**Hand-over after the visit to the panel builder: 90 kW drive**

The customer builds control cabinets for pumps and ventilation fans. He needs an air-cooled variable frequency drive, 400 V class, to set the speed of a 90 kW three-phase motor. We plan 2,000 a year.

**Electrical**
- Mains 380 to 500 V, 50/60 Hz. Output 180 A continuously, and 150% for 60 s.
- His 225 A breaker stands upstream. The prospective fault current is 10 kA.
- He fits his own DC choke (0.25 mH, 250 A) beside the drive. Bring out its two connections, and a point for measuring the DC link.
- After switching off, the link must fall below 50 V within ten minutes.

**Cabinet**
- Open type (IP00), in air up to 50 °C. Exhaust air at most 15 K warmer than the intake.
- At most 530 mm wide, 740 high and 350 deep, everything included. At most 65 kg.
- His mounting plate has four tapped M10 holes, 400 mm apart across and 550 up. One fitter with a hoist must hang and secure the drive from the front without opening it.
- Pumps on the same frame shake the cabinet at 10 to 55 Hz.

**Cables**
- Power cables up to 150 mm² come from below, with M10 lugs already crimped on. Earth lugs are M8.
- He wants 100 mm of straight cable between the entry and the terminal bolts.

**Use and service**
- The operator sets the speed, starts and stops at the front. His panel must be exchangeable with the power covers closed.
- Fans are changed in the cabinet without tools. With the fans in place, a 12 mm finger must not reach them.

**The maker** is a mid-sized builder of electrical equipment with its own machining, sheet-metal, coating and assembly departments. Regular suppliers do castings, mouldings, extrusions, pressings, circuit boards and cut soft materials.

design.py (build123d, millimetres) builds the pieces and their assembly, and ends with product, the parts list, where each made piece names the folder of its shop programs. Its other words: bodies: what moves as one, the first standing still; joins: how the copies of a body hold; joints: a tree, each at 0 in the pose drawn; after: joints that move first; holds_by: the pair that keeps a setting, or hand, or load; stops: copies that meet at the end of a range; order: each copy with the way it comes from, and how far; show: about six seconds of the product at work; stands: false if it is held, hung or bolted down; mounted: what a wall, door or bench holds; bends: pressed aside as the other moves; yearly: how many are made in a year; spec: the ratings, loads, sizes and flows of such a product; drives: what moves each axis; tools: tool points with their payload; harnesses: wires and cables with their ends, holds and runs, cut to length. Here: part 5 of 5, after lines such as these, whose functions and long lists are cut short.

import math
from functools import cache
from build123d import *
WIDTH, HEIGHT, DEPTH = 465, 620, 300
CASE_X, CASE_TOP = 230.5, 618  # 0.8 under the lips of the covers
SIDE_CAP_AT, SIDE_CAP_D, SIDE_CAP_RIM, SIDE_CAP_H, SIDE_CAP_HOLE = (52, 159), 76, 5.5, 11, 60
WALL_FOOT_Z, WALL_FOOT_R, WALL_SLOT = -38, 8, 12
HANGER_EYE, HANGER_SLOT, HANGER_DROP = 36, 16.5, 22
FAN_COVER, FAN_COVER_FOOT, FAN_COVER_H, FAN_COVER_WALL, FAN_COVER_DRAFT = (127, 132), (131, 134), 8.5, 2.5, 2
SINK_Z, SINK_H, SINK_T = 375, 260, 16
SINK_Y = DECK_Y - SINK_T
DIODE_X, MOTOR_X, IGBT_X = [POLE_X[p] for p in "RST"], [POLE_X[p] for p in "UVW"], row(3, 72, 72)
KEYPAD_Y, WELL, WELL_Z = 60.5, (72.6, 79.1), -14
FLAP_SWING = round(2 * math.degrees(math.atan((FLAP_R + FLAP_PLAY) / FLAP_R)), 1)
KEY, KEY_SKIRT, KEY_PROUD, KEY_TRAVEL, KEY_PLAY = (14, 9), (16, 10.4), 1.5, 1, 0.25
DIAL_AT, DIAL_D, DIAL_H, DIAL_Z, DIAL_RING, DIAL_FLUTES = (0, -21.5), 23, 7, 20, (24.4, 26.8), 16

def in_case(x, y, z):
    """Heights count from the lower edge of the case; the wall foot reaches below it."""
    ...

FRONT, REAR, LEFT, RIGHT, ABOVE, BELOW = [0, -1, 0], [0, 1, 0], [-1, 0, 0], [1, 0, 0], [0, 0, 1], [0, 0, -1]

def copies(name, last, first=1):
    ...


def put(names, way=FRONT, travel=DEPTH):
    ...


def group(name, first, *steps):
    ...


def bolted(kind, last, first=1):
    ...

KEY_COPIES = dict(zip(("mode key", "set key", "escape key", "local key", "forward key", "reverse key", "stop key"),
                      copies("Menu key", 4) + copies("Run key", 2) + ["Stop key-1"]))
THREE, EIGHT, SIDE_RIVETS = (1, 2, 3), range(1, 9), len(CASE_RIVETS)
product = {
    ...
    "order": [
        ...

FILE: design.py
        group("control cover", "Control cover-1", put(copies("Well insert", 2), FRONT, 30), put("Port flap-1", REAR, 30), put("@bezel", REAR, 30),
              put(copies("Bezel screw", 2), REAR, 30), put("Control cover screw-1", FRONT, 30), put("Screw retainer-1", REAR, 30)),
        put("@control cover", FRONT, 40),
        put(["Upper cover-1", "Terminal cover-1"], FRONT, 40),
        *bolted("Cover", 10),
        put("Warning label-1", FRONT, 40),
        group("keypad board", "Keypad board-1", put("Keypad socket-1", REAR, 20), put(["Display case-1", "Display segments-1"], FRONT, 20),
              put(["Encoder body-1", "Encoder shaft-1"], FRONT, 20)),
        group("keypad", "Keypad front-1", put(copies("Light pipe", 4), FRONT, 20), put(["Display window-1", *KEY_COPIES.values()], REAR, 20),
              put("Key mat-1", REAR, 20), put("@keypad board", REAR, 30), put("Keypad back-1", REAR, 20),
              put(copies("Shell screw", 4), REAR, 20), put("Dial-1", FRONT, 20)),
        put("@keypad", FRONT, 40),
        put(copies("Keypad screw", 2), FRONT, 40),
        {"put": copies("Hanger collar", 2), "path": [[0, 0, -HANGER_DROP], [0, 20, 0]]},
    ],
    "show": [
        {"light": True, "seconds": 0.4},
        *[{"move": {key: at}, "seconds": 0.15} for key in ("local key", "mode key") for at in (KEY_TRAVEL, 0)],
        {"move": {"dial": 360}, "seconds": 0.8},
        *[{"move": {key: at}, "seconds": 0.15} for key in ("set key", "forward key") for at in (KEY_TRAVEL, 0)],
        {"move": {f"fan {k}": 1800 for k in THREE}, "seconds": 2.2, "steady": True},
        *[{"move": {"stop key": at}, "seconds": 0.15} for at in (KEY_TRAVEL, 0)],
        *[{"move": {"flap": at}, "seconds": 0.6} for at in (FLAP_SWING, 0)],
    ],
    "stands": False,
    "mounted": ["Back panel-1", *copies("Hanger collar", 2)],
    "spec": {
        "size": [WIDTH / 2 + CASE_X + SIDE_CAP_H, DEPTH + WELL_Z + DIAL_Z + DIAL_H, CASE_TOP + FAN_COVER_H - WALL_FOOT_Z],
        "grams": 55000,  # an estimate for this frame, without the external choke
        "volts": 400, "amps": 180, "hz": 50, "ka": 10, "watts_lost": 2200, "cooling": "AF", "ip": 0,  # open type, for a cabinet
        "mates": [
            ["Heat sink-1", "sink 62", in_case(IGBT_X[1], SINK_Y, SINK_Z), FRONT],
            ["Heat sink-1", "sink 34", in_case(DIODE_X[1], SINK_Y, SINK_Z), FRONT],
            ["IGBT base-1", "module 62"],
            ["Diode base-1", "module 34"],
            ["Earth stud-1", "stud M8"],
            ["Terminal bolt-1", "stud M10"],
            ["Terminal bolt-5", "stud M10"],
            ["Terminal bolt-6", "stud M10"],
            ["Terminal bolt-9", "stud M10"],
            ["Upper bracket-1", "holes 400"],
            ["Lower bracket-1", "holes 400"],
        ],
        "swap": {"pull": ABOVE, "grip": "Fan frame-2", "release": "Fan cover-2", "live": False, "tools": False},
    },
}
